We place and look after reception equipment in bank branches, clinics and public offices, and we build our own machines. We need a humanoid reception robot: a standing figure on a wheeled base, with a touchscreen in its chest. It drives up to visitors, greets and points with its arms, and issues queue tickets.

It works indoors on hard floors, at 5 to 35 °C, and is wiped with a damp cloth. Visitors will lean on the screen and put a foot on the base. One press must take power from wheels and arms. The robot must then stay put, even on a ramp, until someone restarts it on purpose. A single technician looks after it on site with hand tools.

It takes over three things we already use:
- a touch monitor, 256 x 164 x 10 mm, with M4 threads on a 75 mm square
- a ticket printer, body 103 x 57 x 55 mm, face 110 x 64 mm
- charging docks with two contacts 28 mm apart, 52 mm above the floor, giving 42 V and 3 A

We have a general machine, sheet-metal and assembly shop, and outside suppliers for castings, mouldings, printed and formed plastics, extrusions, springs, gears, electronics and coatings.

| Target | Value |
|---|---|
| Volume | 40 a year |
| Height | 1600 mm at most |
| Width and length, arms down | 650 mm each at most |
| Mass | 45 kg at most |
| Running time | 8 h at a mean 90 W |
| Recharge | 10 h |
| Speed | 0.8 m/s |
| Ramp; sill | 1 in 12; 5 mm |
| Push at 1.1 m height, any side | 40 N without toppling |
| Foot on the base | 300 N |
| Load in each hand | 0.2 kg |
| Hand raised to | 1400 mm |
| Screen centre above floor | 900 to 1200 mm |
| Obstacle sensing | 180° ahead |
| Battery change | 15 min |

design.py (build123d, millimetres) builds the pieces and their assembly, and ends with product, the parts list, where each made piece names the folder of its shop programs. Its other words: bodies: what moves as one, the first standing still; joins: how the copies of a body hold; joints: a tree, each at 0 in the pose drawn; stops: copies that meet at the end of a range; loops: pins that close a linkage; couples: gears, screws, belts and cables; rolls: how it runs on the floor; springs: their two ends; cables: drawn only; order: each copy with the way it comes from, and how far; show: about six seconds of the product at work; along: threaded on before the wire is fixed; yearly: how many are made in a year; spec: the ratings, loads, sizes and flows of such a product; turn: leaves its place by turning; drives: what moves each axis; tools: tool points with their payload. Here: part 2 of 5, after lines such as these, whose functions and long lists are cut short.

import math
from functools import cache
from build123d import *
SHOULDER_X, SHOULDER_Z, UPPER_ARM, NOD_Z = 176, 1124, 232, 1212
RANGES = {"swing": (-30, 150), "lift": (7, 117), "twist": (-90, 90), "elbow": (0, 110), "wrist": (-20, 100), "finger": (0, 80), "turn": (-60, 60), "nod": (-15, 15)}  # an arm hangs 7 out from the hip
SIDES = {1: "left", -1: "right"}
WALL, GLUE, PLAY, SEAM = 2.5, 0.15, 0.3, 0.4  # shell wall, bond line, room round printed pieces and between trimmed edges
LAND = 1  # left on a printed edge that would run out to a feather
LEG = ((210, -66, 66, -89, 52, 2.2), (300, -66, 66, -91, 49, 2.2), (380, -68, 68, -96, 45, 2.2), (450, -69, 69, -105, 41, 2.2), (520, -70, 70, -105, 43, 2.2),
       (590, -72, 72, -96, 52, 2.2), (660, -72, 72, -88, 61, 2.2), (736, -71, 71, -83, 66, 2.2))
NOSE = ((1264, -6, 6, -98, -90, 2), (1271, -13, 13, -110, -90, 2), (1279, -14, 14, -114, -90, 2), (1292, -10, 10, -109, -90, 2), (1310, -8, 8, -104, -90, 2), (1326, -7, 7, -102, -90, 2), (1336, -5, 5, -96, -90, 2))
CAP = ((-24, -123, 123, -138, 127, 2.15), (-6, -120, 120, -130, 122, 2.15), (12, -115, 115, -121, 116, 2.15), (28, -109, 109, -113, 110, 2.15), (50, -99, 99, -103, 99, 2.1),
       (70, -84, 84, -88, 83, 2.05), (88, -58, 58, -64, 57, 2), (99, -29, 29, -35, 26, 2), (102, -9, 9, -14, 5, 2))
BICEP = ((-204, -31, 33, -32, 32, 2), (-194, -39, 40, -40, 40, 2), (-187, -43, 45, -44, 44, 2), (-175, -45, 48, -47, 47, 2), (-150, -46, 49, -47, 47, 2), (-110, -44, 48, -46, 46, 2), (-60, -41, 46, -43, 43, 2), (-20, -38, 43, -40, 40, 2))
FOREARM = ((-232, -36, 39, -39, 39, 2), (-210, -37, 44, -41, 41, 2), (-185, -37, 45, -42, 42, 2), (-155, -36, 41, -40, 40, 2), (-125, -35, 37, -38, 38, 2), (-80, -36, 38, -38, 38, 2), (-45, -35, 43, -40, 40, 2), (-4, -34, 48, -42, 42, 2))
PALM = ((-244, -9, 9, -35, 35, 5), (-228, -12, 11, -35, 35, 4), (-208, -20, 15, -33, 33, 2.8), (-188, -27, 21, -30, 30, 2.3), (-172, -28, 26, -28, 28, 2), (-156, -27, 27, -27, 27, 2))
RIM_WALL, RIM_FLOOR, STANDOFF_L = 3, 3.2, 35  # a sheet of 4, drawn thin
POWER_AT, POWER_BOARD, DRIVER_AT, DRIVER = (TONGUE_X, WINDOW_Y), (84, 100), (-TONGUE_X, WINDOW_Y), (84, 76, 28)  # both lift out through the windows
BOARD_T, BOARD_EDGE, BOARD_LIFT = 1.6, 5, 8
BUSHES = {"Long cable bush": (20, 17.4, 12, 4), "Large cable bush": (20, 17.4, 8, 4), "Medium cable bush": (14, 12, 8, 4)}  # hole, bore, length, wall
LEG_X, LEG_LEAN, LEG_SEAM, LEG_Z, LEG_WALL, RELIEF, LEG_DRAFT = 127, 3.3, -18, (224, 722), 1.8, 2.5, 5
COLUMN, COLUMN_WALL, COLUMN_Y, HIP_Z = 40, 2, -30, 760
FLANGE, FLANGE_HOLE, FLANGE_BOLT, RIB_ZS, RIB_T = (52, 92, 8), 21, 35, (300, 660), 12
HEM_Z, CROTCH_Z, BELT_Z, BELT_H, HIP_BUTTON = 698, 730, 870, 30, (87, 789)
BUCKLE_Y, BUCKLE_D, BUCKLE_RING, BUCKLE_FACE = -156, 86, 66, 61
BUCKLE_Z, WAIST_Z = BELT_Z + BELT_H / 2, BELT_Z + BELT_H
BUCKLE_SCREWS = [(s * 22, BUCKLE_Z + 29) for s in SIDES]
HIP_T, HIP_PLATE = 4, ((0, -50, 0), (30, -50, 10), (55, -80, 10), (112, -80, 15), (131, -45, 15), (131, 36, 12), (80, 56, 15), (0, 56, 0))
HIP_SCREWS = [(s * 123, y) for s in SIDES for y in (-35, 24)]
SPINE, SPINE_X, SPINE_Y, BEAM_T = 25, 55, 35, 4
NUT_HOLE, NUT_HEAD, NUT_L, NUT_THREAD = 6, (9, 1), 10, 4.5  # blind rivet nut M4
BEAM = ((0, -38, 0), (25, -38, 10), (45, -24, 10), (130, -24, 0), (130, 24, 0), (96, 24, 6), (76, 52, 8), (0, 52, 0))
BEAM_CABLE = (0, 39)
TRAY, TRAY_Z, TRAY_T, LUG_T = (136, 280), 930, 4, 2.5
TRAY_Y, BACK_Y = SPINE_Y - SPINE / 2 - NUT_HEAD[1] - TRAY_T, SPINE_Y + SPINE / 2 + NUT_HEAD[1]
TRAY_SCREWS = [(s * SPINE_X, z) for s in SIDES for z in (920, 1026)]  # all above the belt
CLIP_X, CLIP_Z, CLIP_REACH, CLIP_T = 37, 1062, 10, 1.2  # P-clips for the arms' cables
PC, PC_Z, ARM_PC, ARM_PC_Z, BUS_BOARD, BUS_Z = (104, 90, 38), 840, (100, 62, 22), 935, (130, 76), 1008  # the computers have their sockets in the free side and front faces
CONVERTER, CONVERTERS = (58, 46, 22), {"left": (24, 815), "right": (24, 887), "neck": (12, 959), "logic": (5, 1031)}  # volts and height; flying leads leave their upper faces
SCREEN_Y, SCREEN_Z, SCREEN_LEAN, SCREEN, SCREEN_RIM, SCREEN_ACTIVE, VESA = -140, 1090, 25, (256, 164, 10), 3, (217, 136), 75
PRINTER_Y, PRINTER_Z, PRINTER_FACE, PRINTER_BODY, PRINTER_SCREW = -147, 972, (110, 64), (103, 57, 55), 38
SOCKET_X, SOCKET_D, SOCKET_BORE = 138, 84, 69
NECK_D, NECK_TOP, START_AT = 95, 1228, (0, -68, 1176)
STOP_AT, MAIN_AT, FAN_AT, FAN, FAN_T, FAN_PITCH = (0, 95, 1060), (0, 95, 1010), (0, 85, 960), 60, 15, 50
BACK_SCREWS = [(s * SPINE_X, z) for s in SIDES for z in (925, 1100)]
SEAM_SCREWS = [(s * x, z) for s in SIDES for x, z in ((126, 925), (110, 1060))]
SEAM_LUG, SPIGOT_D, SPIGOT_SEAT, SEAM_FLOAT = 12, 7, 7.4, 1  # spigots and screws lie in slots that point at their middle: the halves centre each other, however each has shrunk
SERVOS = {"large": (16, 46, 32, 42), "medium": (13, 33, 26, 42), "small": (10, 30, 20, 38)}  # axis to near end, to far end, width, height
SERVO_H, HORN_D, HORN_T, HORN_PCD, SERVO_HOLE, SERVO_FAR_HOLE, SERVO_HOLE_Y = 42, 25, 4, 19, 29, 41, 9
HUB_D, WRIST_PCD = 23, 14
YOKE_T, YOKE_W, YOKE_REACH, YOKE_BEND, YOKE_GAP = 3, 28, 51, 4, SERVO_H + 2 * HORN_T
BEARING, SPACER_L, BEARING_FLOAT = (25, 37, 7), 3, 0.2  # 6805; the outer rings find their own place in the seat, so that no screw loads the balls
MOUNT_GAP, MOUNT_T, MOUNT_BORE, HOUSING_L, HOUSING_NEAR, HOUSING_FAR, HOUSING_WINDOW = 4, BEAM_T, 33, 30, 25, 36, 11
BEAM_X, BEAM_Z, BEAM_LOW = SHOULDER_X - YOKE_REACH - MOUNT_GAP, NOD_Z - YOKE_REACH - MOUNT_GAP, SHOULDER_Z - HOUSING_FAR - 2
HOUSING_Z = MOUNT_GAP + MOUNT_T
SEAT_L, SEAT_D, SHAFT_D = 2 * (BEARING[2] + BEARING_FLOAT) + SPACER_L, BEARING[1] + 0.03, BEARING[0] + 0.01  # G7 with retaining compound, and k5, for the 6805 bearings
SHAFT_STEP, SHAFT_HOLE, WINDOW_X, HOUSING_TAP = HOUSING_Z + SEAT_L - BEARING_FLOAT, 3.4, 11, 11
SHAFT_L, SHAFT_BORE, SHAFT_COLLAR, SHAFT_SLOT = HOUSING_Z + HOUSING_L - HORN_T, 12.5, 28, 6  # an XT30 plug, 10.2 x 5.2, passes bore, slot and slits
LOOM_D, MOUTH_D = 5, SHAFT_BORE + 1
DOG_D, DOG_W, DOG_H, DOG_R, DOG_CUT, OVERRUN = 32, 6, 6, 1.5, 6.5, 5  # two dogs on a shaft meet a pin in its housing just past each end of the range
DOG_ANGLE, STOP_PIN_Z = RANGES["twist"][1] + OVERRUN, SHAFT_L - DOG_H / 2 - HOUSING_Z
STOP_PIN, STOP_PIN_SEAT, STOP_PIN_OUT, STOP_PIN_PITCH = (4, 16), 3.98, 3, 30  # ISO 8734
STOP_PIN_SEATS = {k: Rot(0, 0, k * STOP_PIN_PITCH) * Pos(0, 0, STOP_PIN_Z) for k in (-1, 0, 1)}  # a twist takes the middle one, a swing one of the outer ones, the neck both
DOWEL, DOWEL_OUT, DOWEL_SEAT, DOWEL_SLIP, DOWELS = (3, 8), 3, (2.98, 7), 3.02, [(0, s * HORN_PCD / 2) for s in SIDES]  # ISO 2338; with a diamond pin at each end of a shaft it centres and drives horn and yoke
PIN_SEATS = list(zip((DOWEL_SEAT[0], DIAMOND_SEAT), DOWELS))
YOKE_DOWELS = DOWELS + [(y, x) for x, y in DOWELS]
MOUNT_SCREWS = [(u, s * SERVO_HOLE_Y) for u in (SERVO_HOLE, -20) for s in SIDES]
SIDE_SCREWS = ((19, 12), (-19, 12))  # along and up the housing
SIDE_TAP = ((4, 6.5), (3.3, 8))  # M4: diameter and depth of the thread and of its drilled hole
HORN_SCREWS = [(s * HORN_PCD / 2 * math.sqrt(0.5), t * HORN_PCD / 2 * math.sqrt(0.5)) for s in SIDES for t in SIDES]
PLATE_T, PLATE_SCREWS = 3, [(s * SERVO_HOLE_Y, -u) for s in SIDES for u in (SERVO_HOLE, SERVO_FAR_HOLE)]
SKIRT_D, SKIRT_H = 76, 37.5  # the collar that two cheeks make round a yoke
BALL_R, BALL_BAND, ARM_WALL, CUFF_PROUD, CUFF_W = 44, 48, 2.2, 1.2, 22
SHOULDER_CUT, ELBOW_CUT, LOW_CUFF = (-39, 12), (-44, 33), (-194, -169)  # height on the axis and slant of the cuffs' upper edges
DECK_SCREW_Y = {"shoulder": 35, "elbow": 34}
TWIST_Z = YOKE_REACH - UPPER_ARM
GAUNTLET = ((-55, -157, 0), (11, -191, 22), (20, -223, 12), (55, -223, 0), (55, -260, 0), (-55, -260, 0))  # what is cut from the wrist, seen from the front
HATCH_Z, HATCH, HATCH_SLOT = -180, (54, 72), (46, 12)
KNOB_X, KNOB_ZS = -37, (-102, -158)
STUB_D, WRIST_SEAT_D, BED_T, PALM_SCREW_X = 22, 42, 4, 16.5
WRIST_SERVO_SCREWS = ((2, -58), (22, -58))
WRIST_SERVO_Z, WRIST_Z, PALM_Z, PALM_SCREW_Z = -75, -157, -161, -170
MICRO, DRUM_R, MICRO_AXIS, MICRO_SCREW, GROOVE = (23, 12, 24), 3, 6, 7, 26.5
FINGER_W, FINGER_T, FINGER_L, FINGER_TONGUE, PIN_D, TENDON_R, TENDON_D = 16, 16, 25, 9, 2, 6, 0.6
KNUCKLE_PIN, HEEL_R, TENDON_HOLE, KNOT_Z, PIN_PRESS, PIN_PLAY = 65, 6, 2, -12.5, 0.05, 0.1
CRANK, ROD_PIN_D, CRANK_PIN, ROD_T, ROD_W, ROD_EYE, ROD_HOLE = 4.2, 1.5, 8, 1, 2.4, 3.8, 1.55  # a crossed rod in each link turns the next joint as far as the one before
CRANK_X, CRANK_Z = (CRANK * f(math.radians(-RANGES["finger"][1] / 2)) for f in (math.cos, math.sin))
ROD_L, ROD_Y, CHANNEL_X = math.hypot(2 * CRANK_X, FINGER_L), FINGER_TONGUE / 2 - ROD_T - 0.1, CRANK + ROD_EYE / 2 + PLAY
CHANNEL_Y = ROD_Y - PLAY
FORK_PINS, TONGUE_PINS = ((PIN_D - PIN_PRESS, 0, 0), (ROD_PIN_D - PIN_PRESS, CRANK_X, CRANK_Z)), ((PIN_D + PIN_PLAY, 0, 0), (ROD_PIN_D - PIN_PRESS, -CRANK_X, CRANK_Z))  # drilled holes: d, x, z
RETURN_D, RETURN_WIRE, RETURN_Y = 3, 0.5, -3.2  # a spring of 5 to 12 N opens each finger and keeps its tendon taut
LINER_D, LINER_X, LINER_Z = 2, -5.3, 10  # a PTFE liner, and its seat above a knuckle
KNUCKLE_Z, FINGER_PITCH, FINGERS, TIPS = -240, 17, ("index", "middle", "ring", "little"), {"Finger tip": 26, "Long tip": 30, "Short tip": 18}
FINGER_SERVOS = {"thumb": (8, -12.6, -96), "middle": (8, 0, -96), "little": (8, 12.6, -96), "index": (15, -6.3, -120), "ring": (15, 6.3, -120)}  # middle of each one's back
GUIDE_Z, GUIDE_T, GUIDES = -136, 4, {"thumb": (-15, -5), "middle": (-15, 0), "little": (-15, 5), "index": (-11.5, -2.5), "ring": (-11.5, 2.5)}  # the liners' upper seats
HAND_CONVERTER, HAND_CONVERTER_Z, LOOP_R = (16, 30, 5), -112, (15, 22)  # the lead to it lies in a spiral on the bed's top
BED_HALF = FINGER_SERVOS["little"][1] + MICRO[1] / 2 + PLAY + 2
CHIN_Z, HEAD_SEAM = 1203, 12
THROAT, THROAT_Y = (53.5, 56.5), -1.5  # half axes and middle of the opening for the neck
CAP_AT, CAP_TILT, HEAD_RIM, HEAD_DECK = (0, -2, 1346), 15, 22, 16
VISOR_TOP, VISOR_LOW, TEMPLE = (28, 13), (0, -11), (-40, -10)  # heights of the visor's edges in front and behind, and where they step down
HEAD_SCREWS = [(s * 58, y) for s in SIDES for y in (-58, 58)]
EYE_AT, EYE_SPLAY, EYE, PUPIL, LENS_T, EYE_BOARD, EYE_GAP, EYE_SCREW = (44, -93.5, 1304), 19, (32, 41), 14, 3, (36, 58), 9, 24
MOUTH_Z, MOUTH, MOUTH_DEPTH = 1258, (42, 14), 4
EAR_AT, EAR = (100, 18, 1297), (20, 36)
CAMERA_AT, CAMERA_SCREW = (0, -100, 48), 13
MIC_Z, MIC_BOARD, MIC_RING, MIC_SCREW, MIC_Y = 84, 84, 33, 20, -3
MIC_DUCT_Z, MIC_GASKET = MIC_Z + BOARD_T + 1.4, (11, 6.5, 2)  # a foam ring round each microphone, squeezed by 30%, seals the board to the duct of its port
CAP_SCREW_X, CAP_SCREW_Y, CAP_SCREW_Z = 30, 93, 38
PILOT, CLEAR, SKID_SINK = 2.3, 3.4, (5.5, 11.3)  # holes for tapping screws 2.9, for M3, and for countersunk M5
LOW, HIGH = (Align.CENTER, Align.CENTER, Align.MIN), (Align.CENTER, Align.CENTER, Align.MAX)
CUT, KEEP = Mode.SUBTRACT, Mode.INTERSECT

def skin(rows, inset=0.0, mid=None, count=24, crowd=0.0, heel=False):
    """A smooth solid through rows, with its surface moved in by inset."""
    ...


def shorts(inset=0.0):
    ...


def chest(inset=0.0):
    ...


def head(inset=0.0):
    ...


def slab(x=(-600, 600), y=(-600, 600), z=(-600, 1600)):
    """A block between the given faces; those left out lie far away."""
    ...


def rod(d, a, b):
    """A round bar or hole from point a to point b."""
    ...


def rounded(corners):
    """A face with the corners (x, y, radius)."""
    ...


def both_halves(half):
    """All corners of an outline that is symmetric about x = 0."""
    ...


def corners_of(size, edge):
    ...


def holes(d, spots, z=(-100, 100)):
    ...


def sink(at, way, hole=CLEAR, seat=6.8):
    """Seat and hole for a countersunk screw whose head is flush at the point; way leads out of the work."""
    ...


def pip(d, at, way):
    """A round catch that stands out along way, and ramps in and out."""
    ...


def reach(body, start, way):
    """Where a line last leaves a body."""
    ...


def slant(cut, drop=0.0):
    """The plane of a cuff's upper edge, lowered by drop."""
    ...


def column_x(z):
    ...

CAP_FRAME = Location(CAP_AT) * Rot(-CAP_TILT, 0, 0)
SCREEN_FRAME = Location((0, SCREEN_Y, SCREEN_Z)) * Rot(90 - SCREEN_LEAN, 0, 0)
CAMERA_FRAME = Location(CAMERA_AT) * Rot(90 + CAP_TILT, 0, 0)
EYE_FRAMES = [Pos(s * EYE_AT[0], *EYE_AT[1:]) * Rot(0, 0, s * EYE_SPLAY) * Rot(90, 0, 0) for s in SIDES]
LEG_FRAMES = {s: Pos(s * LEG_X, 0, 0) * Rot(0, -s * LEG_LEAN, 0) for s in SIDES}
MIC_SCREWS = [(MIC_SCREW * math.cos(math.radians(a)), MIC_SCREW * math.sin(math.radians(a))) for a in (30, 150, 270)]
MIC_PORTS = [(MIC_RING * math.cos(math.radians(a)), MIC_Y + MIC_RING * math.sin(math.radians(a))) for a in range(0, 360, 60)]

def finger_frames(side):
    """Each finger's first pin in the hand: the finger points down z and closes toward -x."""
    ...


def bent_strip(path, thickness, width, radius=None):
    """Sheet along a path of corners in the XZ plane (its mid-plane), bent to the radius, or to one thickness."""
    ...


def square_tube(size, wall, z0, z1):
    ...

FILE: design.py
# ================================================================ torso frame
def hip_holes():
    x = column_x(HIP_Z)
    return [(s * x, COLUMN_Y + y, d) for s in SIDES for y, d in ((-FLANGE_BOLT, 9), (0, 20), (FLANGE_BOLT, 9))] + [(x, y, CLEAR) for x, y in HIP_SCREWS] + [(s * SPINE_X, SPINE_Y, 8) for s in SIDES] + [(0, 0, 50)]


def make_hip_plate():
    outline = rounded(both_halves(HIP_PLATE))
    with BuildPart() as plate:
        with BuildSketch():
            add(outline)
            for x, y, d in hip_holes():
                with Locations((x, y)):
                    Circle(d / 2, mode=CUT)
        extrude(amount=HIP_T)
    return plate.part


def spine_holes():
    """Height and side (-1 front, 1 back) of the rivet nuts in a spine tube."""
    return [(z, -1) for x, z in TRAY_SCREWS if x > 0] + [(z, 1) for x, z in BACK_SCREWS if x > 0]


def make_spine_tube():
    tube = square_tube(SPINE, COLUMN_WALL, HIP_Z + HIP_T, BEAM_Z - BEAM_T)
    with BuildPart() as spine:
        add(tube)
        add([rod(NUT_HOLE, (0, 0, z), (0, way * SPINE, z)) for z, way in spine_holes()], mode=CUT)
    return spine.part


def make_shoulder_beam():
    x, top = BEAM_X - BEAM_T / 2, BEAM_Z - BEAM_T / 2
    strip, plan = bent_strip([(-x, BEAM_LOW), (-x, top), (x, top), (x, BEAM_LOW)], BEAM_T, 120), rounded(both_halves(BEAM))
    with BuildPart() as beam:
        add(strip)
        add(Solid.extrude(plan, (0, 0, NOD_Z)), mode=KEEP)
        with BuildSketch(Plane.XY.offset(top)):
            Circle(MOUNT_BORE / 2)
            with Locations(*[(v, -u) for u, v in MOUNT_SCREWS]):
                Circle(CLEAR / 2)
            with Locations(BEAM_CABLE):
                Circle(BUSHES["Medium cable bush"][0] / 2)
        extrude(amount=BEAM_T, both=True, mode=CUT)
        with BuildSketch(Plane.YZ):
            with Locations((0, SHOULDER_Z)):
                Circle(MOUNT_BORE / 2)
                with Locations(*[(v, -u) for u, v in MOUNT_SCREWS]):
                    Circle(CLEAR / 2)
        extrude(amount=SHOULDER_X, both=True, mode=CUT)
    return beam.part


def tray_taps():
    """Tapped holes of the tray (x, y, thread), from its middle."""
    ears = [(PC, PC_Z), (ARM_PC, ARM_PC_Z)] + [(CONVERTER, z) for _, z in CONVERTERS.values()]
    units = [(s * (size[0] / 2 + 6), z) for size, z in ears for s in SIDES] + [(x, BUS_Z + z) for x, z in corners_of(BUS_BOARD, BOARD_EDGE)]
    return [(x, z - TRAY_Z, 3) for x, z in units] + [(s * CLIP_X, CLIP_Z - CLIP_REACH - TRAY_Z, 4) for s in SIDES]


def make_electronics_tray():
    with BuildPart() as tray:
        with BuildSketch():
            RectangleRounded(*TRAY, 5)
            with Locations(*[(x, z - TRAY_Z) for x, z in TRAY_SCREWS]):
                Circle(2.25, mode=CUT)
            for x, y, d in tray_taps():
                with Locations((x, y)):
                    Circle(d / 2, mode=CUT)
        extrude(amount=TRAY_T)
    return tray.part


# ================================================================ torso shells, split at the belt to fit the printer
def make_shorts():
    with BuildPart() as floor:
        add(shorts(1) & slab(z=(HEM_Z, HEM_Z + 3)))
        add([LEG_FRAMES[s] * skin(LEG, -RELIEF - 2.2, LEG_SEAM) for s in SIDES], mode=CUT)
    with BuildPart() as buttons:
        with BuildSketch(Plane.XZ.offset(60)):
            with Locations(*[(s * HIP_BUTTON[0], HIP_BUTTON[1]) for s in SIDES]):
                Circle(12)
                Circle(8, mode=CUT)
                Circle(5)
        extrude(amount=90)
        add(shorts(-1.5), mode=KEEP)
    with BuildPart() as shell:
        add(shorts(0) & slab(z=(HEM_Z, BELT_Z)))
        add(buttons.part)
        add(shorts(WALL), mode=CUT)
        add(floor.part)
        add(shorts(1) & slab(x=(-6, 6), z=(HEM_Z, CROTCH_Z + WALL)))
        with BuildSketch(Plane.XZ):
            with Locations((0, CROTCH_Z - 30)):
                SlotOverall(60, 7, rotation=90)
        extrude(amount=120, both=True, mode=CUT)
        add([shorts(1) & slab((math.copysign(abs(x) - 6, x), 2 * x), (y - 5, y + 5), (HIP_Z - 14, HIP_Z)) for x, y in HIP_SCREWS])  # lugs
        add(holes(PILOT, HIP_SCREWS, (HIP_Z - 12, HIP_Z)), mode=CUT)
    return shell.part


def make_belt():
    with BuildPart() as belt:
        add(chest(-1) & slab(z=(BELT_Z, WAIST_Z)))
        add(chest(WALL + 1) & slab(z=(BELT_Z - 5, WAIST_Z + 5)))  # spigots
        add(chest(WALL + 2.5), mode=CUT)
    return belt.part


def make_buckle():
    with BuildPart() as buckle:
        with Locations(Location((0, BUCKLE_Y, BUCKLE_Z), (90, 0, 0))):
            Cylinder(BUCKLE_D / 2, 24, align=HIGH)
            fillet(buckle.edges().sort_by(Axis.Y)[0], 4)
            Cylinder(BUCKLE_RING / 2 + GLUE, 3, align=HIGH, mode=CUT)
            Cylinder(BUCKLE_FACE / 2 + GLUE, 6, align=HIGH, mode=CUT)
        add(chest(-1.4), mode=CUT)
        for x, z in BUCKLE_SCREWS:
            add([rod(9.6, (x, BUCKLE_Y + 10, z), (x, 0, z)), rod(PILOT, (x, BUCKLE_Y + 2, z), (x, 0, z))], mode=CUT)
        add(rod(7, (0, BUCKLE_Y, WAIST_Z + 10), (0, 0, WAIST_Z + 10)), mode=CUT)
    return buckle.part


def torso(inset):
    """The chest with its screen housing, shoulder sockets and neck."""
    bezel = RectangleRounded(SCREEN[0] + 2 * (SCREEN_RIM - inset), SCREEN[1] + 2 * (SCREEN_RIM - inset), 11 - inset).face()
    back = Location((0, -20, SCREEN_Z - 7), (90, 0, 0)) * RectangleRounded(SCREEN[0] - 6 - 2 * inset, SCREEN[1] + 2 - 2 * inset, 26 - inset).face()
    floor = SCREEN_FRAME * Pos(0, 0, -SCREEN[2] - WALL) * bezel
    housing = Solid.make_loft([face.outer_wire() for face in [SCREEN_FRAME * bezel] * (not inset) + [floor, back]], ruled=True)
    sockets = [Solid.make_cone(SOCKET_D / 2 + 7 - inset, SOCKET_D / 2 - inset, 40 - inset, Plane((s * (SOCKET_X - 40), 0, SHOULDER_Z), x_dir=(0, 1, 0), z_dir=(s, 0, 0))) for s in SIDES]
    neck = Solid.make_cylinder(NECK_D / 2 - inset, 70 + inset, Plane((0, 0, NECK_TOP - 70), x_dir=(0, 1, 0)))
    return chest(inset).fuse(housing, neck, *sockets)


@cache
def chest_shell():
    outside, room = torso(0), torso(WALL)
    with BuildPart() as shell:
        add(outside & slab(z=(WAIST_Z, NECK_TOP)))
        with BuildSketch(Plane.YZ):  # the collar's flare
            with BuildLine():
                r, z = NECK_D / 2, START_AT[2]
                Polyline((r + 10, z - 2), (r + 10, z - 7), (0, z - 7), (0, z + 10), (r + 1, z + 10))
                RadiusArc((r + 1, z + 10), (r + 10, z - 2), -16)
            make_face()
        revolve(axis=Axis.Z)
        add(room, mode=CUT)
        add([rod(SOCKET_BORE, (s * (SOCKET_X - 6), 0, SHOULDER_Z), (s * SHOULDER_X, 0, SHOULDER_Z)) for s in SIDES], mode=CUT)
    return shell.part


def seam_lug(x, z, y):
    return chest(1) & slab((math.copysign(abs(x) - SEAM_LUG / 2, x), 2 * x), (0, y), (z - SEAM_LUG / 2, z + SEAM_LUG / 2))


def seam_slots(width, y):
    """A slot at each screw of the chest's seam, between two depths."""
    middle = sum(z for _, z in SEAM_SCREWS) / len(SEAM_SCREWS)
    with BuildPart() as slots:
        with BuildSketch(Plane.XZ.offset(-y[1])):
            for x, z in SEAM_SCREWS:
                with Locations((x, z)):
                    SlotCenterToCenter(SEAM_FLOAT, width, rotation=math.degrees(math.atan2(z - middle, x)))
        extrude(amount=y[1] - y[0])
    return slots.solids()


def make_chest_front():
    half, back = chest_shell() & slab(y=(-300, 0)), PRINTER_Y + PRINTER_BODY[2]
    with BuildPart() as front:
        add(half)
        with BuildSketch(Plane(SCREEN_FRAME)):
            RectangleRounded(SCREEN[0] + 2 * PLAY, SCREEN[1] + 2 * PLAY, 8 + PLAY)
        extrude(amount=-SCREEN[2], mode=CUT)
        with BuildSketch(Plane(SCREEN_FRAME)):
            RectangleRounded(50, 50, 6)
            with GridLocations(VESA, VESA, 2, 2):
                Circle(2.25)
        extrude(amount=-SCREEN[2] - WALL - 1, mode=CUT)
        with BuildSketch(Plane.XZ.offset(-PRINTER_Y)):
            with Locations((0, PRINTER_Z)):
                RectangleRounded(PRINTER_FACE[0] + 6, PRINTER_FACE[1] + 4, 5)
        extrude(amount=-16)
        add(slab((-PRINTER_BODY[0] / 2 - WALL, PRINTER_BODY[0] / 2 + WALL), (PRINTER_Y, back + WALL), (PRINTER_Z - PRINTER_BODY[1] / 2 - WALL, PRINTER_Z + PRINTER_BODY[1] / 2 + WALL)))
        with BuildSketch(Plane.XZ.offset(-back)):
            with Locations((0, PRINTER_Z)):
                Rectangle(PRINTER_BODY[0] + 2 * PLAY, PRINTER_BODY[1] + 2 * PLAY)
        extrude(amount=PRINTER_BODY[2] + 1, mode=CUT)
        add([rod(d, (x, back - 1, PRINTER_Z), (x, back + 5, PRINTER_Z)) for x, d in ((-PRINTER_SCREW, CLEAR), (0, 36), (PRINTER_SCREW, CLEAR))], mode=CUT)
        for x, z in BUCKLE_SCREWS:
            add(rod(9, (x, BUCKLE_Y + 10, z), (x, BUCKLE_Y + 17, z)))
            add(rod(CLEAR, (x, BUCKLE_Y, z), (x, BUCKLE_Y + 25, z)), mode=CUT)
        add(rod(7, (0, BUCKLE_Y, WAIST_Z + 10), (0, BUCKLE_Y + 25, WAIST_Z + 10)), mode=CUT)
        with Locations(START_AT):
            Cylinder(13, 11, align=HIGH)
            Cylinder(8.1, 20, align=HIGH, mode=CUT)
            Cylinder(10, 6, align=LOW, mode=CUT)
            with Locations((0, 0, -3)):
                Cylinder(11, 12, align=HIGH, mode=CUT)
        add([seam_lug(x, z, -16) for x, z in SEAM_SCREWS])
        add([rod(PILOT, (x, 0, z), (x, -14, z)) for x, z in SEAM_SCREWS], mode=CUT)
        add(seam_slots(SPIGOT_SEAT, (-2, 0)), mode=CUT)
    return front.part


def make_chest_back():
    half, tube = chest_shell() & slab(y=(0, 300)), BACK_Y
    with BuildPart() as back:
        add(half)
        add([seam_lug(x, z, 4) for x, z in SEAM_SCREWS] + [rod(SPIGOT_D, (x, -1.8, z), (x, 1, z)) for x, z in SEAM_SCREWS])
        add([chest(1) & rod(9.5, (x, 2, z), (x, 150, z)) for x, z in SEAM_SCREWS] + [chest(1) & rod(13, (x, tube, z), (x, 150, z)) for x, z in BACK_SCREWS])
        add([rod(6.5, (x, 4, z), (x, 150, z)) for x, z in SEAM_SCREWS], mode=CUT)
        add(seam_slots(CLEAR, (-3, 5)), mode=CUT)
        add([rod(d, (x, y, z), (x, 150, z)) for x, z in BACK_SCREWS for d, y in ((4.5, tube), (9, tube + 4))], mode=CUT)
        for at, r in ((STOP_AT, 22), (MAIN_AT, 17)):
            with Locations(Location(at, (-90, 0, 0))):
                Cylinder(r, 9, align=HIGH)
                Cylinder(8.1, 20, align=HIGH, mode=CUT)
                with Locations((0, 0, -3)):
                    Cylinder(r - 3, 12, align=HIGH, mode=CUT)
        x, y, z = FAN_AT
        add(chest(1) & slab((x - FAN / 2, x + FAN / 2), (y, 150), (z - FAN / 2, z + FAN / 2)))
        add(chest(WALL) & rod(FAN - 4, (x, y - 1, z), (x, 150, z)), mode=CUT)
        add([rod(PILOT, (x + s * FAN_PITCH / 2, y, z + s * FAN_PITCH / 2), (x + s * FAN_PITCH / 2, y + 8, z + s * FAN_PITCH / 2)) for s in SIDES], mode=CUT)
        with BuildSketch(Plane.XZ.offset(-60)):
            with Locations((x, z), (x, SHOULDER_Z - 4)):
                with GridLocations(0, 7, 1, 6):
                    SlotOverall(42, 4)
        extrude(amount=-60, mode=CUT)
    return back.part


# ================================================================ joints
def housing_outline():
    return rounded([(x, s * SERVO_H / 2, r) for x, s, r in ((-HOUSING_NEAR, -1, 2), (HOUSING_FAR, -1, 8), (HOUSING_FAR, 1, 8), (-HOUSING_NEAR, 1, 2))])


def make_joint_housing():
    outline = housing_outline()
    with BuildPart() as housing:
        with BuildSketch():
            add(outline)
            Circle(MOUNT_BORE / 2, mode=CUT)
        extrude(amount=HOUSING_L)
        Cylinder(SEAT_D / 2, SEAT_L, align=LOW, mode=CUT)
        Cone(SEAT_D / 2 + 0.5, SEAT_D / 2, 0.5, align=LOW, mode=CUT)
        add(slab(x=(-50, WINDOW_X), z=(HOUSING_L - HOUSING_WINDOW, 50)), mode=CUT)  # the cable sweeps here
        add(holes(CLEAR, MOUNT_SCREWS[:2]) + holes(3, MOUNT_SCREWS[2:], (0, HOUSING_TAP)) + holes(2.5, MOUNT_SCREWS[2:]), mode=CUT)
        add([rod(d, (u, s * SERVO_H / 2, z), (u, s * (SERVO_H / 2 - depth), z)) for u, z in SIDE_SCREWS for s in SIDES for d, depth in SIDE_TAP], mode=CUT)
        add([seat * rod(STOP_PIN_SEAT, (0, 0, 0), (50, 0, 0)) for seat in STOP_PIN_SEATS.values()], mode=CUT)
    return housing.part


def dog_outline(corner=DOG_R):
    """A joint shaft's servo end: each dog's face lies along the stop pin, and its back is rounded for the cable."""
    with BuildSketch() as outline:
        with Locations(Rot(0, 0, DOG_ANGLE) * Pos(0, STOP_PIN[0] / 2)):
            Rectangle(DOG_D / 2, DOG_W, align=Align.MIN)
        mirror(about=Plane.XZ)
        Circle(DOG_D / 2, mode=KEEP)
        Circle(HORN_D / 2)
        sides = [edge.vertices().sort_by_distance((0, 0, 0)) for edge in outline.edges().filter_by(GeomType.LINE).sort_by(Axis.X)]
        fillet([root for root, _ in sides], corner)
        fillet([outline.vertices().sort_by_distance(tip)[0] for _, tip in sides[:2]], DOG_R)
    return outline.sketch.face()

def make_joint_shaft():
    r, collar, step, head, dogs = SHAFT_D / 2, SHAFT_COLLAR / 2, SHAFT_STEP, SHAFT_L - DOG_H, dog_outline()
    with BuildPart() as shaft:
        with BuildSketch(Plane.XZ):
            Polygon((SHAFT_BORE / 2, 0), (r - 0.5, 0), (r, 0.5), (r, step), (collar, step), (collar, head), (DOG_D / 2, head), (DOG_D / 2, SHAFT_L), (SHAFT_BORE / 2, SHAFT_L), align=None)
        revolve(axis=Axis.Z)
        with BuildSketch(Plane.XY.offset(SHAFT_L)):
            Circle(DOG_D)
            add(dogs, mode=CUT)
        extrude(amount=-DOG_CUT, mode=CUT)
        add(holes(SHAFT_HOLE, HORN_SCREWS), mode=CUT)
        for d, at in PIN_SEATS:
            add(holes(d, [at], (0, DOWEL_SEAT[1])) + holes(d, [at], (SHAFT_L - DOWEL_SEAT[1], SHAFT_L)), mode=CUT)
        add(slab((-20, 0), (-SHAFT_SLOT / 2, SHAFT_SLOT / 2), (step - 2, 50)), mode=CUT)  # the cable's way out
    return shaft.part


def ring(outside, bore, length):
    with BuildPart() as piece:
        Cylinder(outside / 2, length, align=LOW)
        Cylinder(bore / 2, length, align=LOW, mode=CUT)
    return piece.part


def make_bearing_spacer():  # between the inner rings
    return ring(SHAFT_COLLAR, BEARING[0] + 0.1, SPACER_L)


def make_shaft_ring():
    return ring(SHAFT_COLLAR, BEARING[0] + 0.1, HOUSING_Z + BEARING_FLOAT)


def make_yoke():  # about the hinge's axis, x
    x, top = (YOKE_GAP + YOKE_T) / 2, YOKE_REACH - YOKE_T / 2
    strip = bent_strip([(-x, 0), (-x, top), (x, top), (x, 0)], YOKE_T, YOKE_W, YOKE_BEND)
    with BuildPart() as yoke:
        add(strip)
        add([rod(YOKE_W, (s * YOKE_GAP / 2, 0, 0), (s * (YOKE_GAP / 2 + YOKE_T), 0, 0)) for s in SIDES])
        with BuildSketch(Plane.YZ):
            with Locations((0, 0), *HORN_SCREWS):
                Circle(CLEAR / 2)
        extrude(amount=YOKE_GAP, both=True, mode=CUT)
        add(holes(CLEAR, HORN_SCREWS) + holes(DOWEL_SLIP, YOKE_DOWELS) + [sink((0, 0, YOKE_REACH - YOKE_T), (0, 0, -1), SHAFT_BORE, MOUTH_D)], mode=CUT)
    return yoke.part


def arm_plate_corners():
    top, low = -SERVO_HOLE + 6, TWIST_Z + HOUSING_Z + 5
    return both_halves(((SIDE_SCREWS[0][0] + 6, low, 4), (SIDE_SCREWS[0][0] + 6, low + 16, 8), (15, low + 40, 20), (15, top, 4)))


def arm_plate_holes():
    """Countersunk holes for the lift servo, and plain ones for the housing; symmetric, so that one plate serves both sides."""
    return PLATE_SCREWS, [(u, TWIST_Z + HOUSING_Z + z) for u, z in SIDE_SCREWS]


def make_arm_plate():
    outline, (sunk, plain) = rounded(arm_plate_corners()), arm_plate_holes()
    with BuildPart() as plate:
        with BuildSketch():
            add(outline)
            with Locations(*plain):
                Circle(2.25, mode=CUT)
            with Locations((0, -UPPER_ARM / 2 + 16)):
                SlotOverall(90, 14, rotation=90, mode=CUT)
        extrude(amount=PLATE_T)
        add([sink((x, y, PLATE_T), (0, 0, 1)) for x, y in sunk], mode=CUT)
    return plate.part


# ================================================================ arms: each limb hangs down z from its ball, with +x outward; left and right share all but the palm
def make_left_cheek():
    base, leg_face, room = BALL_BAND / 2 + 0.5, YOKE_GAP / 2 + YOKE_T, BALL_R + 0.6
    land = math.sqrt(room ** 2 - (SKIRT_D / 2 - LAND) ** 2)  # where the skirt ends toward the ball
    with BuildPart() as cheek:
        with BuildSketch(Plane.YZ):
            Circle(SKIRT_D / 2)
            Circle(SKIRT_D / 2 - WALL, mode=CUT)
        extrude(amount=SKIRT_H)
        add([slab(z=(-50, GLUE)), Solid.make_sphere(room) & slab(z=(-50, base + 1))], mode=CUT)
        add(slab(x=(0, land), z=(-50, base + 1)), mode=CUT)
        add(Solid.make_sphere(BALL_R) & slab(z=(base, 50)))
        Sphere(BALL_R - WALL, mode=CUT)
        with Locations((0, 0, leg_face)):
            Cone(3.8, 7, BALL_R - leg_face - 1.5, align=LOW)
        add(holes(CLEAR, [(0, 0)]) + holes(6.2, [(0, 0)], (BALL_R - 4, 50)), mode=CUT)
        add(slab((10, 50), (-YOKE_W / 2 - PLAY, YOKE_W / 2 + PLAY), (base - 1, leg_face + PLAY)), mode=CUT)  # clocks it on the yoke
        add(slab((0, SKIRT_H - 4.5), (-60, 0), (-1, base)), mode=CUT)  # room for the limb as it folds
    return cheek.part


def make_right_cheek():
    return mirror(make_left_cheek(), Plane.XZ)


def ball(radius):
    """A sphere whose poles lie on the hinge's axis."""
    return Solid.make_sphere(radius, Plane((0, 0, 0), x_dir=(1, 0, 0), z_dir=(0, 1, 0)))


def beside_band(radius):
    """The room that the cheeks take."""
    return (ball(radius) - slab(y=(0.5 - BALL_BAND / 2, BALL_BAND / 2 - 0.5))).solids()


def cable_slit(start, end):
    """A slit in a knuckle's band between two angles, counted from the limb's axis over its inner side."""
    corners = [(-70 * math.sin(math.radians(a)), -SHAFT_SLOT / 2, -70 * math.cos(math.radians(a))) for a in (start, (start + end) / 2, end)]
    return Solid.extrude(Face(Wire.make_polygon([(0, -SHAFT_SLOT / 2, 0), *corners])), (0, SHAFT_SLOT, 0))


def deck(rows, cut):
    return skin(rows, 1.5) & slant(cut) * slab(z=(-3, 0))


def deck_screws(joint):
    return [(-4 * (joint == "elbow"), s * DECK_SCREW_Y[joint]) for s in SIDES]


def make_shoulder_knuckle():
    half = SERVOS["large"][2] / 2 + PLAY
    with BuildPart() as knuckle:
        add(ball(BALL_R))
        add(rod(52, (0, 0, -60), (0, 0, -20)) & slant(SHOULDER_CUT) * slab(z=(-1, 50)))
        add(slab(y=(-BALL_BAND / 2, BALL_BAND / 2)), mode=KEEP)
        add(deck(BICEP, SHOULDER_CUT))
        add(ball(BALL_R - WALL), mode=CUT)
        add([slab((-half, half), (-YOKE_GAP / 2 - 0.5, YOKE_GAP / 2 + 0.5), (-70, 0)), cable_slit(90, 214)], mode=CUT)
        add([slant(SHOULDER_CUT) * hole for hole in holes(CLEAR, deck_screws("shoulder"), (-5, 1))], mode=CUT)
    return knuckle.part


def make_elbow_knuckle():
    _, far, width, _ = SERVOS["medium"]
    near, end, narrow, high = SERVOS["small"]
    with BuildPart() as knuckle:
        add(deck(FOREARM, ELBOW_CUT))
        add(beside_band(BALL_R + 0.6), mode=CUT)
        add(ball(BALL_R) & slab(y=(-BALL_BAND / 2, BALL_BAND / 2)))
        add(ball(BALL_R - WALL), mode=CUT)
        add(slab((-width / 2 - 3.5, width / 2 + 3.5), (-BALL_BAND / 2, BALL_BAND / 2), (-22, -60)) & slant(ELBOW_CUT) * slab(z=(-2, 50)))
        add(slab((-near - 3, end + 3), (-narrow / 2 - 3, narrow / 2 + 3), (-far, WRIST_SERVO_Z + 9)))
        add(slab((-width / 2 - 0.2, width / 2 + 0.2), (-SERVO_H / 2, 40), (-far - 0.2, 0)), mode=CUT)  # the elbow servo slides in from the side
        add(slab((-near - 0.2, end + 0.2), (-narrow / 2, narrow / 2 + 0.3), (WRIST_SERVO_Z + high, -90)), mode=CUT)
        add([sink((s * SERVO_HOLE_Y, -BALL_BAND / 2, -SERVO_HOLE), (0, -1, 0)) for s in SIDES] + [rod(CLEAR, (x, 0, z), (x, -narrow / 2 - 4, z)) for x, z in WRIST_SERVO_SCREWS], mode=CUT)
        add([cable_slit(62, 188), rod(7, (22, 18.5, -10), (22, 18.5, -50))], mode=CUT)
        add([slant(ELBOW_CUT) * hole for hole in holes(CLEAR, deck_screws("elbow"), (-5, 1))], mode=CUT)
    return knuckle.part


def top_cuff(rows, cut, joint):
    """The ring that takes a knuckle's deck and its two screws, and plugs into the sleeve."""
    plane, y = slant(cut), DECK_SCREW_Y[joint]
    with BuildPart() as cuff:
        add(skin(rows, -CUFF_PROUD) & plane * slab(z=(-CUFF_W, 0)))
        add(skin(rows, ARM_WALL + 0.6) & plane * slab(z=(-CUFF_W - 4, -5)))
        add(skin(rows, ARM_WALL + 2), mode=CUT)
        add(skin(rows, 1) & plane * slab(z=(-3, 1)), mode=CUT)
        add([skin(rows, 1.5) & plane * slab((x - 4, x + 4), (math.copysign(y - 3.2, side), 2 * side), (-16, -3)) for x, side in deck_screws(joint)])
        add([plane * hole for hole in holes(PILOT, deck_screws(joint), (-14, 0))], mode=CUT)
    return cuff.part


def make_shoulder_cuff():
    return top_cuff(BICEP, SHOULDER_CUT, "shoulder")


def make_forearm_cuff():
    return top_cuff(FOREARM, ELBOW_CUT, "elbow")


def make_twist_cuff():  # its floor holds the twist bearings in their housing
    floor = TWIST_Z + MOUNT_GAP
    with BuildPart() as cuff:
        add(skin(BICEP, -CUFF_PROUD) & slab(z=LOW_CUFF))
        add(skin(BICEP, ARM_WALL + 0.6) & slab(z=(floor, LOW_CUFF[1] + 4)))
        add([skin(BICEP, ARM_WALL + 2) & slab(z=(floor + MOUNT_T, 0)), skin(BICEP, 1.5) & slab(z=(LOW_CUFF[0] + 2, floor))], mode=CUT)
        add(holes(70, [(0, 0)], (-UPPER_ARM, floor)) + holes(MOUNT_BORE, [(0, 0)], (-UPPER_ARM, 0)) + holes(CLEAR, MOUNT_SCREWS, (-UPPER_ARM, 0)), mode=CUT)
    return cuff.part


def make_upper_arm_sleeve():
    with BuildPart() as sleeve:
        add(skin(BICEP) & slab(z=(LOW_CUFF[1], 0)))
        add(slant(SHOULDER_CUT, CUFF_W) * slab(z=(0, 100)), mode=CUT)
        add(skin(BICEP, ARM_WALL), mode=CUT)
    return sleeve.part


def hatch_plug(play):
    with BuildPart() as plug:
        with BuildSketch(Plane.YZ.offset(26)):
            with Locations((0, PALM_SCREW_Z)):
                SlotOverall(HATCH_SLOT[0] - 2 * play, HATCH_SLOT[1] - 2 * play)
        extrude(amount=40)
    return plug.part


def make_forearm_sleeve():
    seat, opening = WRIST_Z + BEARING[2], rounded(GAUNTLET)
    with BuildPart() as sleeve:
        add(skin(FOREARM) & slab(z=(-228, -10)))
        add(skin(FOREARM, ARM_WALL), mode=CUT)
        add(slant(ELBOW_CUT, CUFF_W) * slab(z=(0, 100)), mode=CUT)
        with BuildSketch(Plane.XZ.offset(60)):
            add(opening)
        extrude(amount=-120, mode=CUT)
        add([skin(FOREARM, 1) & slab(z=(seat, seat + WALL)), rod(WRIST_SEAT_D + 6, (0, 0, WRIST_Z), (0, 0, seat))])  # socket for the wrist bearing's seat
        add(holes(WRIST_SEAT_D + 2 * GLUE, [(0, 0)], (WRIST_Z, seat)) + holes(BEARING[1] - 4, [(0, 0)], (WRIST_Z, seat + 5)), mode=CUT)
        add(hatch_plug(0), mode=CUT)  # a driver's way to the palm's screw
        add([rod(9, (KNOB_X, 0, z), (KNOB_X + 6, 0, z)) for z in KNOB_ZS])
        add([rod(4, (KNOB_X, 0, z), (KNOB_X + 6, 0, z)) for z in KNOB_ZS] + [rod(2.2, (20, -60, z), (20, 60, z)) for z in (-166, -173)], mode=CUT)  # for the knobs' inserts, and vents
    return sleeve.part


def make_wrist_hatch():  # snaps into the sleeve
    outer, inner = hatch_plug(PLAY), hatch_plug(PLAY + 1.2)
    with BuildPart() as spigot:  # each side is slit free over 33, and springs
        add(outer)
        add(skin(FOREARM, -1), mode=KEEP)
        add([inner, skin(FOREARM, 5.6)], mode=CUT)
        add((slab(x=(0, 100), y=(-16.5, 16.5)) & skin(FOREARM, 0.1)) - skin(FOREARM, 1.1), mode=CUT)
        for s in SIDES:
            edge = reach(skin(FOREARM, ARM_WALL), (0, 0, PALM_SCREW_Z + s * HATCH_SLOT[1] / 2), (1, 0, 0))
            add(pip(3.4, edge + Vector(-1.6, 0, -s * 1.1), (0, 0, s)))
    with BuildPart() as hatch:
        with BuildSketch(Plane.YZ):
            with Locations((0, HATCH_Z)):
                RectangleRounded(*HATCH, 22)
        extrude(amount=60)
        add(skin(FOREARM, -2), mode=KEEP)
        add(skin(FOREARM, -GLUE), mode=CUT)
        add(spigot.part)
    return hatch.part


def make_wrist_seat():  # bonded into the sleeve; M7 for the 6805 bearing
    return ring(WRIST_SEAT_D, BEARING[1] - 0.01, BEARING[2])


def make_wrist_journal():  # bonded on the servo bed; g6, so that the sleeve slides off with its bearing
    return ring(BEARING[0] - 0.02, STUB_D + 2 * GLUE, BEARING[2])


def tendon_start(finger):
    """Where a tendon leaves its servo's drum, on the side nearer the middle."""
    x, y, z = FINGER_SERVOS[finger]
    way = -1 if y > 0 else 1
    return (x - GROOVE, y + way * DRUM_R, z + MICRO_AXIS), way


def make_servo_bed():  # turns with the hand, so that the tendons never twist
    top, seat, r = WRIST_SERVO_Z - HORN_T, WRIST_Z + BEARING[2], BEARING[0] / 2
    upper, lower = FINGER_SERVOS["middle"], FINGER_SERVOS["ring"]
    step, wide, back = (upper[2] + lower[2]) / 2, BED_HALF - 2, lower[0] + BED_T
    with BuildPart() as bed:
        add([slab((-11, back), (-wide - 2, wide + 2), (top - 3, top)), rod(2 * LOOP_R[1] + 2, (0, 0, top - 2), (0, 0, top)), slab((-19, back), (-wide - 2, wide + 2), (GUIDE_Z, GUIDE_Z + GUIDE_T))])
        add([slab((upper[0], upper[0] + BED_T), (-wide, wide), (step, top)), slab((upper[0], back), (-wide, wide), (step, step + 3)), slab((lower[0], back), (-wide, wide), (GUIDE_Z, step))])
        add([slab((0, back), (s * wide, s * (wide + 2)), (GUIDE_Z, top)) for s in SIDES])
        add(rod(60, (0, 0, top), (0, 0, -200)), mode=KEEP)
        add([rod(2 * r + 3, (0, 0, seat), (0, 0, GUIDE_Z)), rod(STUB_D, (0, 0, PALM_SCREW_Z - 6), (0, 0, seat))])
        add([rod(STUB_D - 4, (0, 0, -200), (0, 0, GUIDE_Z + GUIDE_T)) & slab(x=(-20, 3.5)), slab((-20, -3), (-20, 20), (seat, GUIDE_Z))], mode=CUT)
        add(holes(CLEAR, [(0, s * WRIST_PCD / 2) for s in SIDES], (top - 4, top)), mode=CUT)
        add(holes(1.5, GUIDES.values(), (GUIDE_Z, GUIDE_Z + GUIDE_T)) + holes(LINER_D + PLAY, GUIDES.values(), (GUIDE_Z, GUIDE_Z + GUIDE_T - 1)), mode=CUT)
        add([rod(2.4, (x, y, z + s * MICRO_SCREW), (x + BED_T, y, z + s * MICRO_SCREW)) for x, y, z in FINGER_SERVOS.values() for s in SIDES] + [rod(PILOT, (0, 0, PALM_SCREW_Z), (20, 0, PALM_SCREW_Z))], mode=CUT)
    return bed.part


def capsule(z0, z1):
    """A finger's body between two pin heights."""
    with BuildPart() as body:
        with BuildSketch(Plane.XZ):
            with Locations((0, (z0 + z1) / 2)):
                SlotCenterToCenter(abs(z1 - z0), FINGER_T, rotation=90)
        extrude(amount=FINGER_W / 2, both=True)
        fillet(body.edges().filter_by(Axis.Y, reverse=True), 3.5)
    return body.part


def relief(way, y):
    """The room that the next segment (way -1) or the one before (way 1) takes at a pin, bent as far as it goes."""
    r = FINGER_T / 2 + 0.4
    return rod(2 * r, (0, y[0], 0), (0, y[1], 0)) + Rot(0, -way * (RANGES["finger"][1] + 4), 0) * slab((-r, r), y, (0, way * 14))


def pin_hole(d, x=0.0, z=0.0):
    return rod(d, (x, -FINGER_PITCH / 2, z), (x, FINGER_PITCH / 2, z))


def fork_cuts(play=0.0):
    """Slot of a fork whose pin is at the origin, and holes for that pin and the rod's; a lip in the slot stops the finger when it is straight."""
    half = FINGER_TONGUE / 2 + PLAY
    lip = slab((0, FINGER_T), (-half, half), (0, FINGER_T)) - pin_hole(2 * (HEEL_R + PLAY))
    return [relief(-1, (-half, half)) - lip, *(pin_hole(d + play, x, z) for d, x, z in FORK_PINS)]


def tongue_cuts(depth):
    """Flanks, heel and pin holes of a tongue whose pin is at the origin, the arc in which the fork's rod pin runs, and the channels for rod and spring."""
    half, r = FINGER_TONGUE / 2 + PLAY, ROD_PIN_D / 2 + PLAY
    heel = slab((-FINGER_T, FINGER_T), (-FINGER_W / 2, FINGER_W / 2), (0, FINGER_T)) - pin_hole(2 * HEEL_R)
    arc = slab((CRANK_X - 2 * r, CRANK + r), (-half, half), (CRANK_Z - r, FINGER_T)) + slab((CRANK, FINGER_T), (-half, half), (0, FINGER_T)) - pin_hole(2 * (CRANK - r))
    rod_side, spring_side = (CHANNEL_Y, half), (-half, RETURN_Y + RETURN_D / 2 + PLAY)
    channels = [slab((-CHANNEL_X, CHANNEL_X), rod_side, (-depth, FINGER_T)), slab((-FINGER_T, 0), rod_side, (-CRANK, FINGER_T))]
    channels += [slab((CRANK_X - 2 * r, CHANNEL_X), spring_side, (-depth, 0)), slab((-FINGER_T, CHANNEL_X), spring_side, (-1.5, FINGER_T))]
    return [*(relief(1, (s * FINGER_TONGUE / 2, s * FINGER_W)) for s in SIDES), heel, arc, *channels, *(pin_hole(*pin) for pin in TONGUE_PINS)]


def make_finger_link():
    body = capsule(0, -FINGER_L)
    with BuildPart() as link:
        add(body)
        for cut in tongue_cuts(FINGER_L) + [Pos(0, 0, -FINGER_L) * cut for cut in fork_cuts()]:
            add(cut, mode=CUT)
        add(rod(FINGER_T + 1.6, (0, -0.8, 0), (0, 0.8, 0)) - pin_hole(2 * TENDON_R - TENDON_D) - slab(x=(0.5, FINGER_T)), mode=CUT)  # at a knuckle the tendon unwinds from this pulley
        add(holes(TENDON_HOLE, [(-1, 0)], (KNOT_Z, -HEEL_R - 1)) + [rod(2.6, (-FINGER_T, 0, KNOT_Z), (0.3, 0, KNOT_Z))], mode=CUT)  # and is knotted here
    return link.part


def make_finger_rod():  # lies along x from its first eye
    with BuildPart() as link:
        with BuildSketch():
            Rectangle(ROD_L, ROD_W, align=(Align.MIN, Align.CENTER))
            with Locations((0, 0), (ROD_L, 0)):
                Circle(ROD_EYE / 2)
            fillet(vertices().filter_by_position(Axis.X, 1, ROD_L - 1), 1)
            with Locations((0, 0), (ROD_L, 0)):
                Circle(ROD_HOLE / 2, mode=CUT)
        extrude(amount=ROD_T)
    return link.part


def finger_tip(length):
    body = capsule(0, FINGER_T / 2 - length)
    with BuildPart() as tip:
        add(body)
        for cut in tongue_cuts(HEEL_R):
            add(cut, mode=CUT)
    return tip.part


def make_finger_tip():
    return finger_tip(TIPS["Finger tip"])


def make_long_tip():
    return finger_tip(TIPS["Long tip"])


def make_short_tip():
    return finger_tip(TIPS["Short tip"])


@cache
def make_palm_left():
    frames, wall, r = finger_frames(1), KNUCKLE_Z + FINGER_T / 2 + 1.5, BEARING[0] / 2
    thumb, knuckle = capsule(0, 26), capsule(0, 14)
    with BuildPart() as palm:
        add(skin(PALM) & slab(z=(wall, PALM_Z)))
        add([frames["thumb"] * thumb, rod(2 * r + 3.4, (0, 0, PALM_Z), (0, 0, WRIST_Z))] + [frames[f] * knuckle for f in FINGERS])
        add(skin(PALM, WALL) & slab(z=(wall + 4, PALM_Z - WALL)), mode=CUT)
        add([rod(2 * r + 5, (0, 0, PALM_SCREW_Z - 6), (0, 0, PALM_Z)), skin(PALM, 1) & rod(10, (0, 0, PALM_SCREW_Z), (40, 0, PALM_SCREW_Z))])  # socket for the servo bed
        add([rod(STUB_D + PLAY, (0, 0, PALM_SCREW_Z - 7), (0, 0, WRIST_Z)), rod(CLEAR, (0, 0, PALM_SCREW_Z), (40, 0, PALM_SCREW_Z)), rod(6.5, (PALM_SCREW_X, 0, PALM_SCREW_Z), (40, 0, PALM_SCREW_Z))], mode=CUT)
        seat = holes(LINER_D + PLAY, [(LINER_X, 0)], (LINER_Z, FINGER_L)) + holes(1.5, [(LINER_X, 0)], (0, LINER_Z))
        for finger, frame in frames.items():  # the long pins are tight in the outer knuckles, which a drill reaches
            add([frame * cut for cut in fork_cuts(PLAY if finger in FINGERS[1:3] else 0) + seat], mode=CUT)
    return palm.part


def make_palm_right():
    return mirror(make_palm_left(), Plane.XZ)


# ================================================================ head, built looking straight ahead
def make_head_frame():
    _, far, width, _ = SERVOS["medium"]
    x, y = BALL_BAND / 2, width / 2 + 3.5
    with BuildPart() as frame:
        add([slab((-x, x), (-1.5, 1.5), (NOD_Z + far, 1400))] + [slab((s * x, s * (x - 3)), (-y, y), (NOD_Z + far, 1400)) for s in SIDES])
        add(CAP_FRAME * slab(z=(HEAD_DECK + 1, 200)), mode=CUT)
        add(slab((-x, x), (-y, y), (NOD_Z + 18, NOD_Z + far + 4)))
        add(slab((-SERVO_H / 2, 40), (-width / 2 - 0.2, width / 2 + 0.2), (NOD_Z, NOD_Z + far + 0.2)), mode=CUT)
        add([sink((-x, s * SERVO_HOLE_Y, NOD_Z + SERVO_HOLE), (-1, 0, 0)) for s in SIDES], mode=CUT)
        with BuildSketch(Plane(CAP_FRAME).offset(HEAD_DECK)):
            RectangleRounded(2 * HEAD_SCREWS[0][0] + 14, 2 * HEAD_SCREWS[1][1] + 14, 7)
            with PolarLocations(45, 4):
                SlotOverall(64, 22, rotation=90, mode=CUT)
            with Locations(*HEAD_SCREWS):
                Circle(CLEAR / 2, mode=CUT)
        extrude(amount=3)
    return frame.part


def head_half(way):
    with BuildPart() as half:
        add(head() & slab(z=(CHIN_Z, 1405)))
        add(head(WALL), mode=CUT)
        with BuildSketch(Plane.XY.offset(CHIN_Z)):  # blunts the rim round the neck
            with Locations((0, THROAT_Y)):
                Ellipse(*THROAT)
        extrude(amount=3 * LAND, both=True, mode=CUT)
        add(slab(y=(HEAD_SEAM, way * 200)), mode=KEEP)
        add(CAP_FRAME * slab(z=(HEAD_RIM, 200)), mode=CUT)
        spots = [(x, y) for x, y in HEAD_SCREWS if y * way > 0]
        add([head(1) & CAP_FRAME * slab((x - 5, x + 5), (y - way * 5, 2 * y), (HEAD_DECK - 13, HEAD_DECK)) for x, y in spots])  # lugs
        add([CAP_FRAME * hole for hole in holes(PILOT, spots, (HEAD_DECK - 11, HEAD_DECK))], mode=CUT)
    return half.part


def make_face_shell():
    half, socket = head_half(-1), Solid.extrude(Pos(0, 0, -12) * Ellipse(EYE[0] / 2 + 5, EYE[1] / 2 + 7).face(), (0, 0, 24))
    with BuildPart() as smile:
        with BuildSketch(Plane.XZ.offset(60)):
            with BuildLine():
                for sag in (MOUTH[1], MOUTH[1] / 4):
                    SagittaArc((-MOUTH[0] / 2, MOUTH_Z), (MOUTH[0] / 2, MOUTH_Z), -sag)
            make_face()
        extrude(amount=60)
        add(head(MOUTH_DEPTH), mode=CUT)
    with BuildPart() as face:
        add(half)
        add(skin(NOSE, 0, None, 12) - head(1))
        add((head(1) & slab((-MOUTH[0] / 2 - 3, MOUTH[0] / 2 + 3), (-120, -60), (MOUTH_Z - MOUTH[1] - 3, MOUTH_Z + 3))) - head(MOUTH_DEPTH + 2))
        add(smile.part, mode=CUT)
        for frame in EYE_FRAMES:
            add(frame * Pos(0, 3, 0) * socket - head(0.9), mode=CUT)
            with BuildSketch(Plane(frame).offset(-2.5)):
                Ellipse(EYE[0] / 2 + 2, EYE[1] / 2 + 2)
            extrude(amount=-3.5)
            add([head(1) & frame * boss for boss in holes(7, [(0, s * EYE_SCREW) for s in SIDES], (-1 - LENS_T - EYE_GAP, 5))])  # for the eye board
            with BuildSketch(Plane(frame).offset(-1 - LENS_T)):
                Ellipse(EYE[0] / 2 + GLUE, EYE[1] / 2 + GLUE)
            extrude(amount=10, mode=CUT)
            with BuildSketch(Plane(frame)):
                Ellipse(EYE[0] / 2 - 2, EYE[1] / 2 - 2)
            extrude(amount=-10, mode=CUT)
            add([frame * hole for hole in holes(1.7, [(0, s * EYE_SCREW) for s in SIDES], (-20, -6.5))], mode=CUT)
    return face.part


def make_rear_head():
    return head_half(1)


@cache
def make_ear_left():
    with BuildPart() as ear:
        with BuildSketch(Plane.YZ.offset(EAR_AT[0] - 25)):
            with Locations(EAR_AT[1:]):
                Ellipse(*EAR)
                with Locations((-3, 1)):
                    Ellipse(EAR[0] - 5, EAR[1] - 8, mode=CUT)
        extrude(amount=40)
        add(slab(y=(HEAD_SEAM + 1, 100)), mode=KEEP)
        add(head(-7), mode=KEEP)
        add(head(-GLUE), mode=CUT)
    return ear.part


def make_ear_right():
    return mirror(make_ear_left(), Plane.YZ)


def make_eye_lens():
    with BuildPart() as lens:
        with BuildSketch():
            Ellipse(EYE[0] / 2, EYE[1] / 2)
            Circle(PUPIL / 2, mode=CUT)
        extrude(amount=LENS_T)
    return lens.part


def make_buckle_ring():
    return ring(BUCKLE_RING, BUCKLE_FACE + 0.4, LENS_T)


def above(edge, rise=0.0):
    """All above one of the visor's edges."""
    front, back = (z + rise for z in edge)
    with BuildPart() as room:
        with BuildSketch(Plane.YZ):
            add(rounded(((-200, front, 0), (TEMPLE[0], front, 30), (TEMPLE[1], back, 30), (200, back, 0), (200, 200, 0), (-200, 200, 0))))
        extrude(amount=200, both=True)
    return room.part


def make_visor():  # built level, like the cap
    low, high, lip = HEAD_RIM + PLAY, HEAD_RIM + 3, WALL + 0.5
    lower, inner, upper = above(VISOR_LOW), above(VISOR_TOP, -4), above(VISOR_TOP)
    with BuildPart() as visor:
        add((skin(CAP, -1) & lower) - upper)
        add(skin(CAP, lip) & slab(z=(VISOR_TOP[1] - 2, VISOR_TOP[0] + 3)))  # a lip that centres the cap
        add([skin(CAP, WALL - 1) - inner, skin(CAP, lip + 1.6)], mode=CUT)
        add([skin(CAP, lip + 0.8) & slab((x - 6, x + 6), (y, 2 * y), (low, high)) for x, y in HEAD_SCREWS] + holes(12, HEAD_SCREWS, (HEAD_DECK + 3, high)))  # tabs
        for s in SIDES:
            x = s * CAP_SCREW_X
            add([skin(CAP, lip + 0.8) & slab((x - 5, x + 5), (CAP_SCREW_Y - 10, 130), (low, high)), slab((x - 5, x + 5), (CAP_SCREW_Y - 10, CAP_SCREW_Y), (low, CAP_SCREW_Z + 4))])
            add(rod(PILOT, (x, CAP_SCREW_Y - 10, CAP_SCREW_Z), (x, CAP_SCREW_Y, CAP_SCREW_Z)), mode=CUT)
        add(holes(CLEAR, HEAD_SCREWS), mode=CUT)
    return visor.part


def make_cap():
    upper = above(VISOR_TOP)
    with BuildPart() as cap:
        add(skin(CAP) & upper)
        add(skin(CAP, WALL), mode=CUT)
        add(skin(CAP, 1) & CAMERA_FRAME * slab((-20, 20), (-11, 12), (-20, 20)))
        with BuildSketch(Plane(CAMERA_FRAME).offset(-6)):
            SlotOverall(34, 19)
        extrude(amount=25, mode=CUT)
        add([CAMERA_FRAME * hole for hole in holes(14.4, [(0, 0)], (-25, 0)) + holes(1.7, [(s * CAMERA_SCREW, 0) for s in SIDES], (-25, -13))], mode=CUT)
        spots = [(x, y + MIC_Y) for x, y in MIC_SCREWS]
        add([skin(CAP, 1) & boss for boss in holes(6, spots, (MIC_Z + BOARD_T, 120))])
        add(holes(1.7, spots, (MIC_Z, MIC_Z + 8)), mode=CUT)
        add([skin(CAP, 1) & duct for duct in holes(MIC_GASKET[0], MIC_PORTS, (MIC_DUCT_Z, 120))])
        add(holes(2.5, MIC_PORTS, (MIC_Z, 120)) + holes(MIC_GASKET[1], MIC_PORTS, (MIC_Z, MIC_DUCT_Z + 0.6)), mode=CUT)
        for s in SIDES:
            x, z = s * CAP_SCREW_X, CAP_SCREW_Z
            add(skin(CAP, 1) & rod(11, (x, CAP_SCREW_Y, z), (x, 130, z)))
            add([rod(CLEAR, (x, CAP_SCREW_Y, z), (x, 130, z)), rod(6.5, (x, CAP_SCREW_Y + 4, z), (x, 130, z))], mode=CUT)
    return cap.part


# ================================================================ circuit boards, bare
def board(size, spots, d):
    with BuildPart() as bare:
        with BuildSketch():
            RectangleRounded(*size, 3) if isinstance(size, tuple) else Circle(size / 2)
            with Locations(*spots):
                Circle(d / 2, mode=CUT)
        extrude(amount=BOARD_T)
    return bare.part


def make_power_board():
    return board(POWER_BOARD, corners_of(POWER_BOARD, BOARD_EDGE), 3.2)


def make_bus_board():
    return board(BUS_BOARD, corners_of(BUS_BOARD, BOARD_EDGE), 3.2)


def make_eye_board():
    return board(EYE_BOARD, [(0, s * EYE_SCREW) for s in SIDES], 2.7)


def make_microphone_board():
    return board(MIC_BOARD, MIC_SCREWS, 2.7)


# ================================================================ bought parts
HEADS = {"Socket": {2: (3.8, 2, 1.5), 3: (5.5, 3, 2.5), 6: (10, 6, 5), 8: (13, 8, 6)}, "Button": {3: (5.7, 1.65, 2), 4: (7.6, 2.2, 2.5)}, "Countersunk": {3: (6.7, 1.85, 2), 5: (11.2, 3.1, 3)}, "Tapping": {2.2: (4.2, 1.8, 2), 2.9: (5.5, 2.4, 2.6)}}
STANDARDS = {"Socket": "ISO4762", "Button": "ISO7380", "Countersunk": "ISO10642", "Tapping": "TAPPING"}

def make_screw(name):
    """A screw by its name, such as Button screw M3x8."""
    kind, _, size = name.split()
    d, length = map(float, size.lstrip("M").split("x"))
    across, high, key = HEADS[kind][d]
    r, top = across / 2, 0 if kind == "Countersunk" else high
    crown = {"Socket": [(d / 2, 0), (r, 0), (r, high - 0.3), (r - 0.3, high)], "Button": [(d / 2, 0), (r, 0), (r, 0.2 * high), (0.78 * r, 0.68 * high), (0.48 * r, high)], "Countersunk": [(d / 2, -high), (r, 0)],
             "Tapping": [(d / 2, 0), (r, 0), (r, 0.55 * high), (0.65 * r, high)]}[kind]
    tip = [(0.3, -length), (d / 2, 0.8 * d - length)] if kind == "Tapping" else [(0.4 * d, -length), (d / 2, 0.12 * d - length)]
    with BuildPart() as screw:
        with BuildSketch(Plane.XZ):
            Polygon((0, -length), *tip, *crown, (0, top), align=None)
        revolve(axis=Axis.Z)
        with BuildSketch(Plane.XY.offset(top)):
            if kind == "Tapping":
                Rectangle(key, key / 4)
                Rectangle(key / 4, key)
            else:
                RegularPolygon(key / 2, 6, major_radius=False)
        extrude(amount=-0.4 * d, mode=CUT)
    return screw.part


def hexagon(flats, bore, length):
    with BuildPart() as piece:
        with BuildSketch():
            RegularPolygon(flats / 2, 6, major_radius=False)
            Circle(bore / 2, mode=CUT)
        extrude(amount=length)
    return piece.part


def make_castor_nut():
    body = hexagon(13, 8, 6.8)
    with BuildPart() as nut:
        add(body)
        with Locations((0, 0, 6.8)):
            Cone(6.1, 5.2, 2.4, align=LOW)
        Cylinder(4, 10, align=LOW, mode=CUT)
    return nut.part


def make_rim_standoff():
    body = hexagon(7, 4, STANDOFF_L)
    with BuildPart() as standoff:
        add(body)
        add(rod(4, (0, 0, 10), (0, 0, STANDOFF_L + 6)))
    return standoff.part


def make_board_spacer():
    return ring(6, 3.2, BOARD_LIFT)


def make_cable_bush(name):  # its collar seats on z = 0, and its slit end snaps behind the wall
    hole, bore, length, wall = BUSHES[name]
    r, catch = hole / 2 - 0.05, -wall - 0.1
    with BuildPart() as bush:
        with BuildSketch(Plane.XZ):
            Polygon((bore / 2, 1), (bore / 2, -length), (r, -length), (r, catch - 2), (r + 0.4, catch), (r, catch), (r, 0), (r + 1, 0), (r + 1, 1), align=None)
        revolve(axis=Axis.Z)
        with PolarLocations(r, 4):
            Box(3, hole / 8, length, align=HIGH, mode=CUT)
    return bush.part
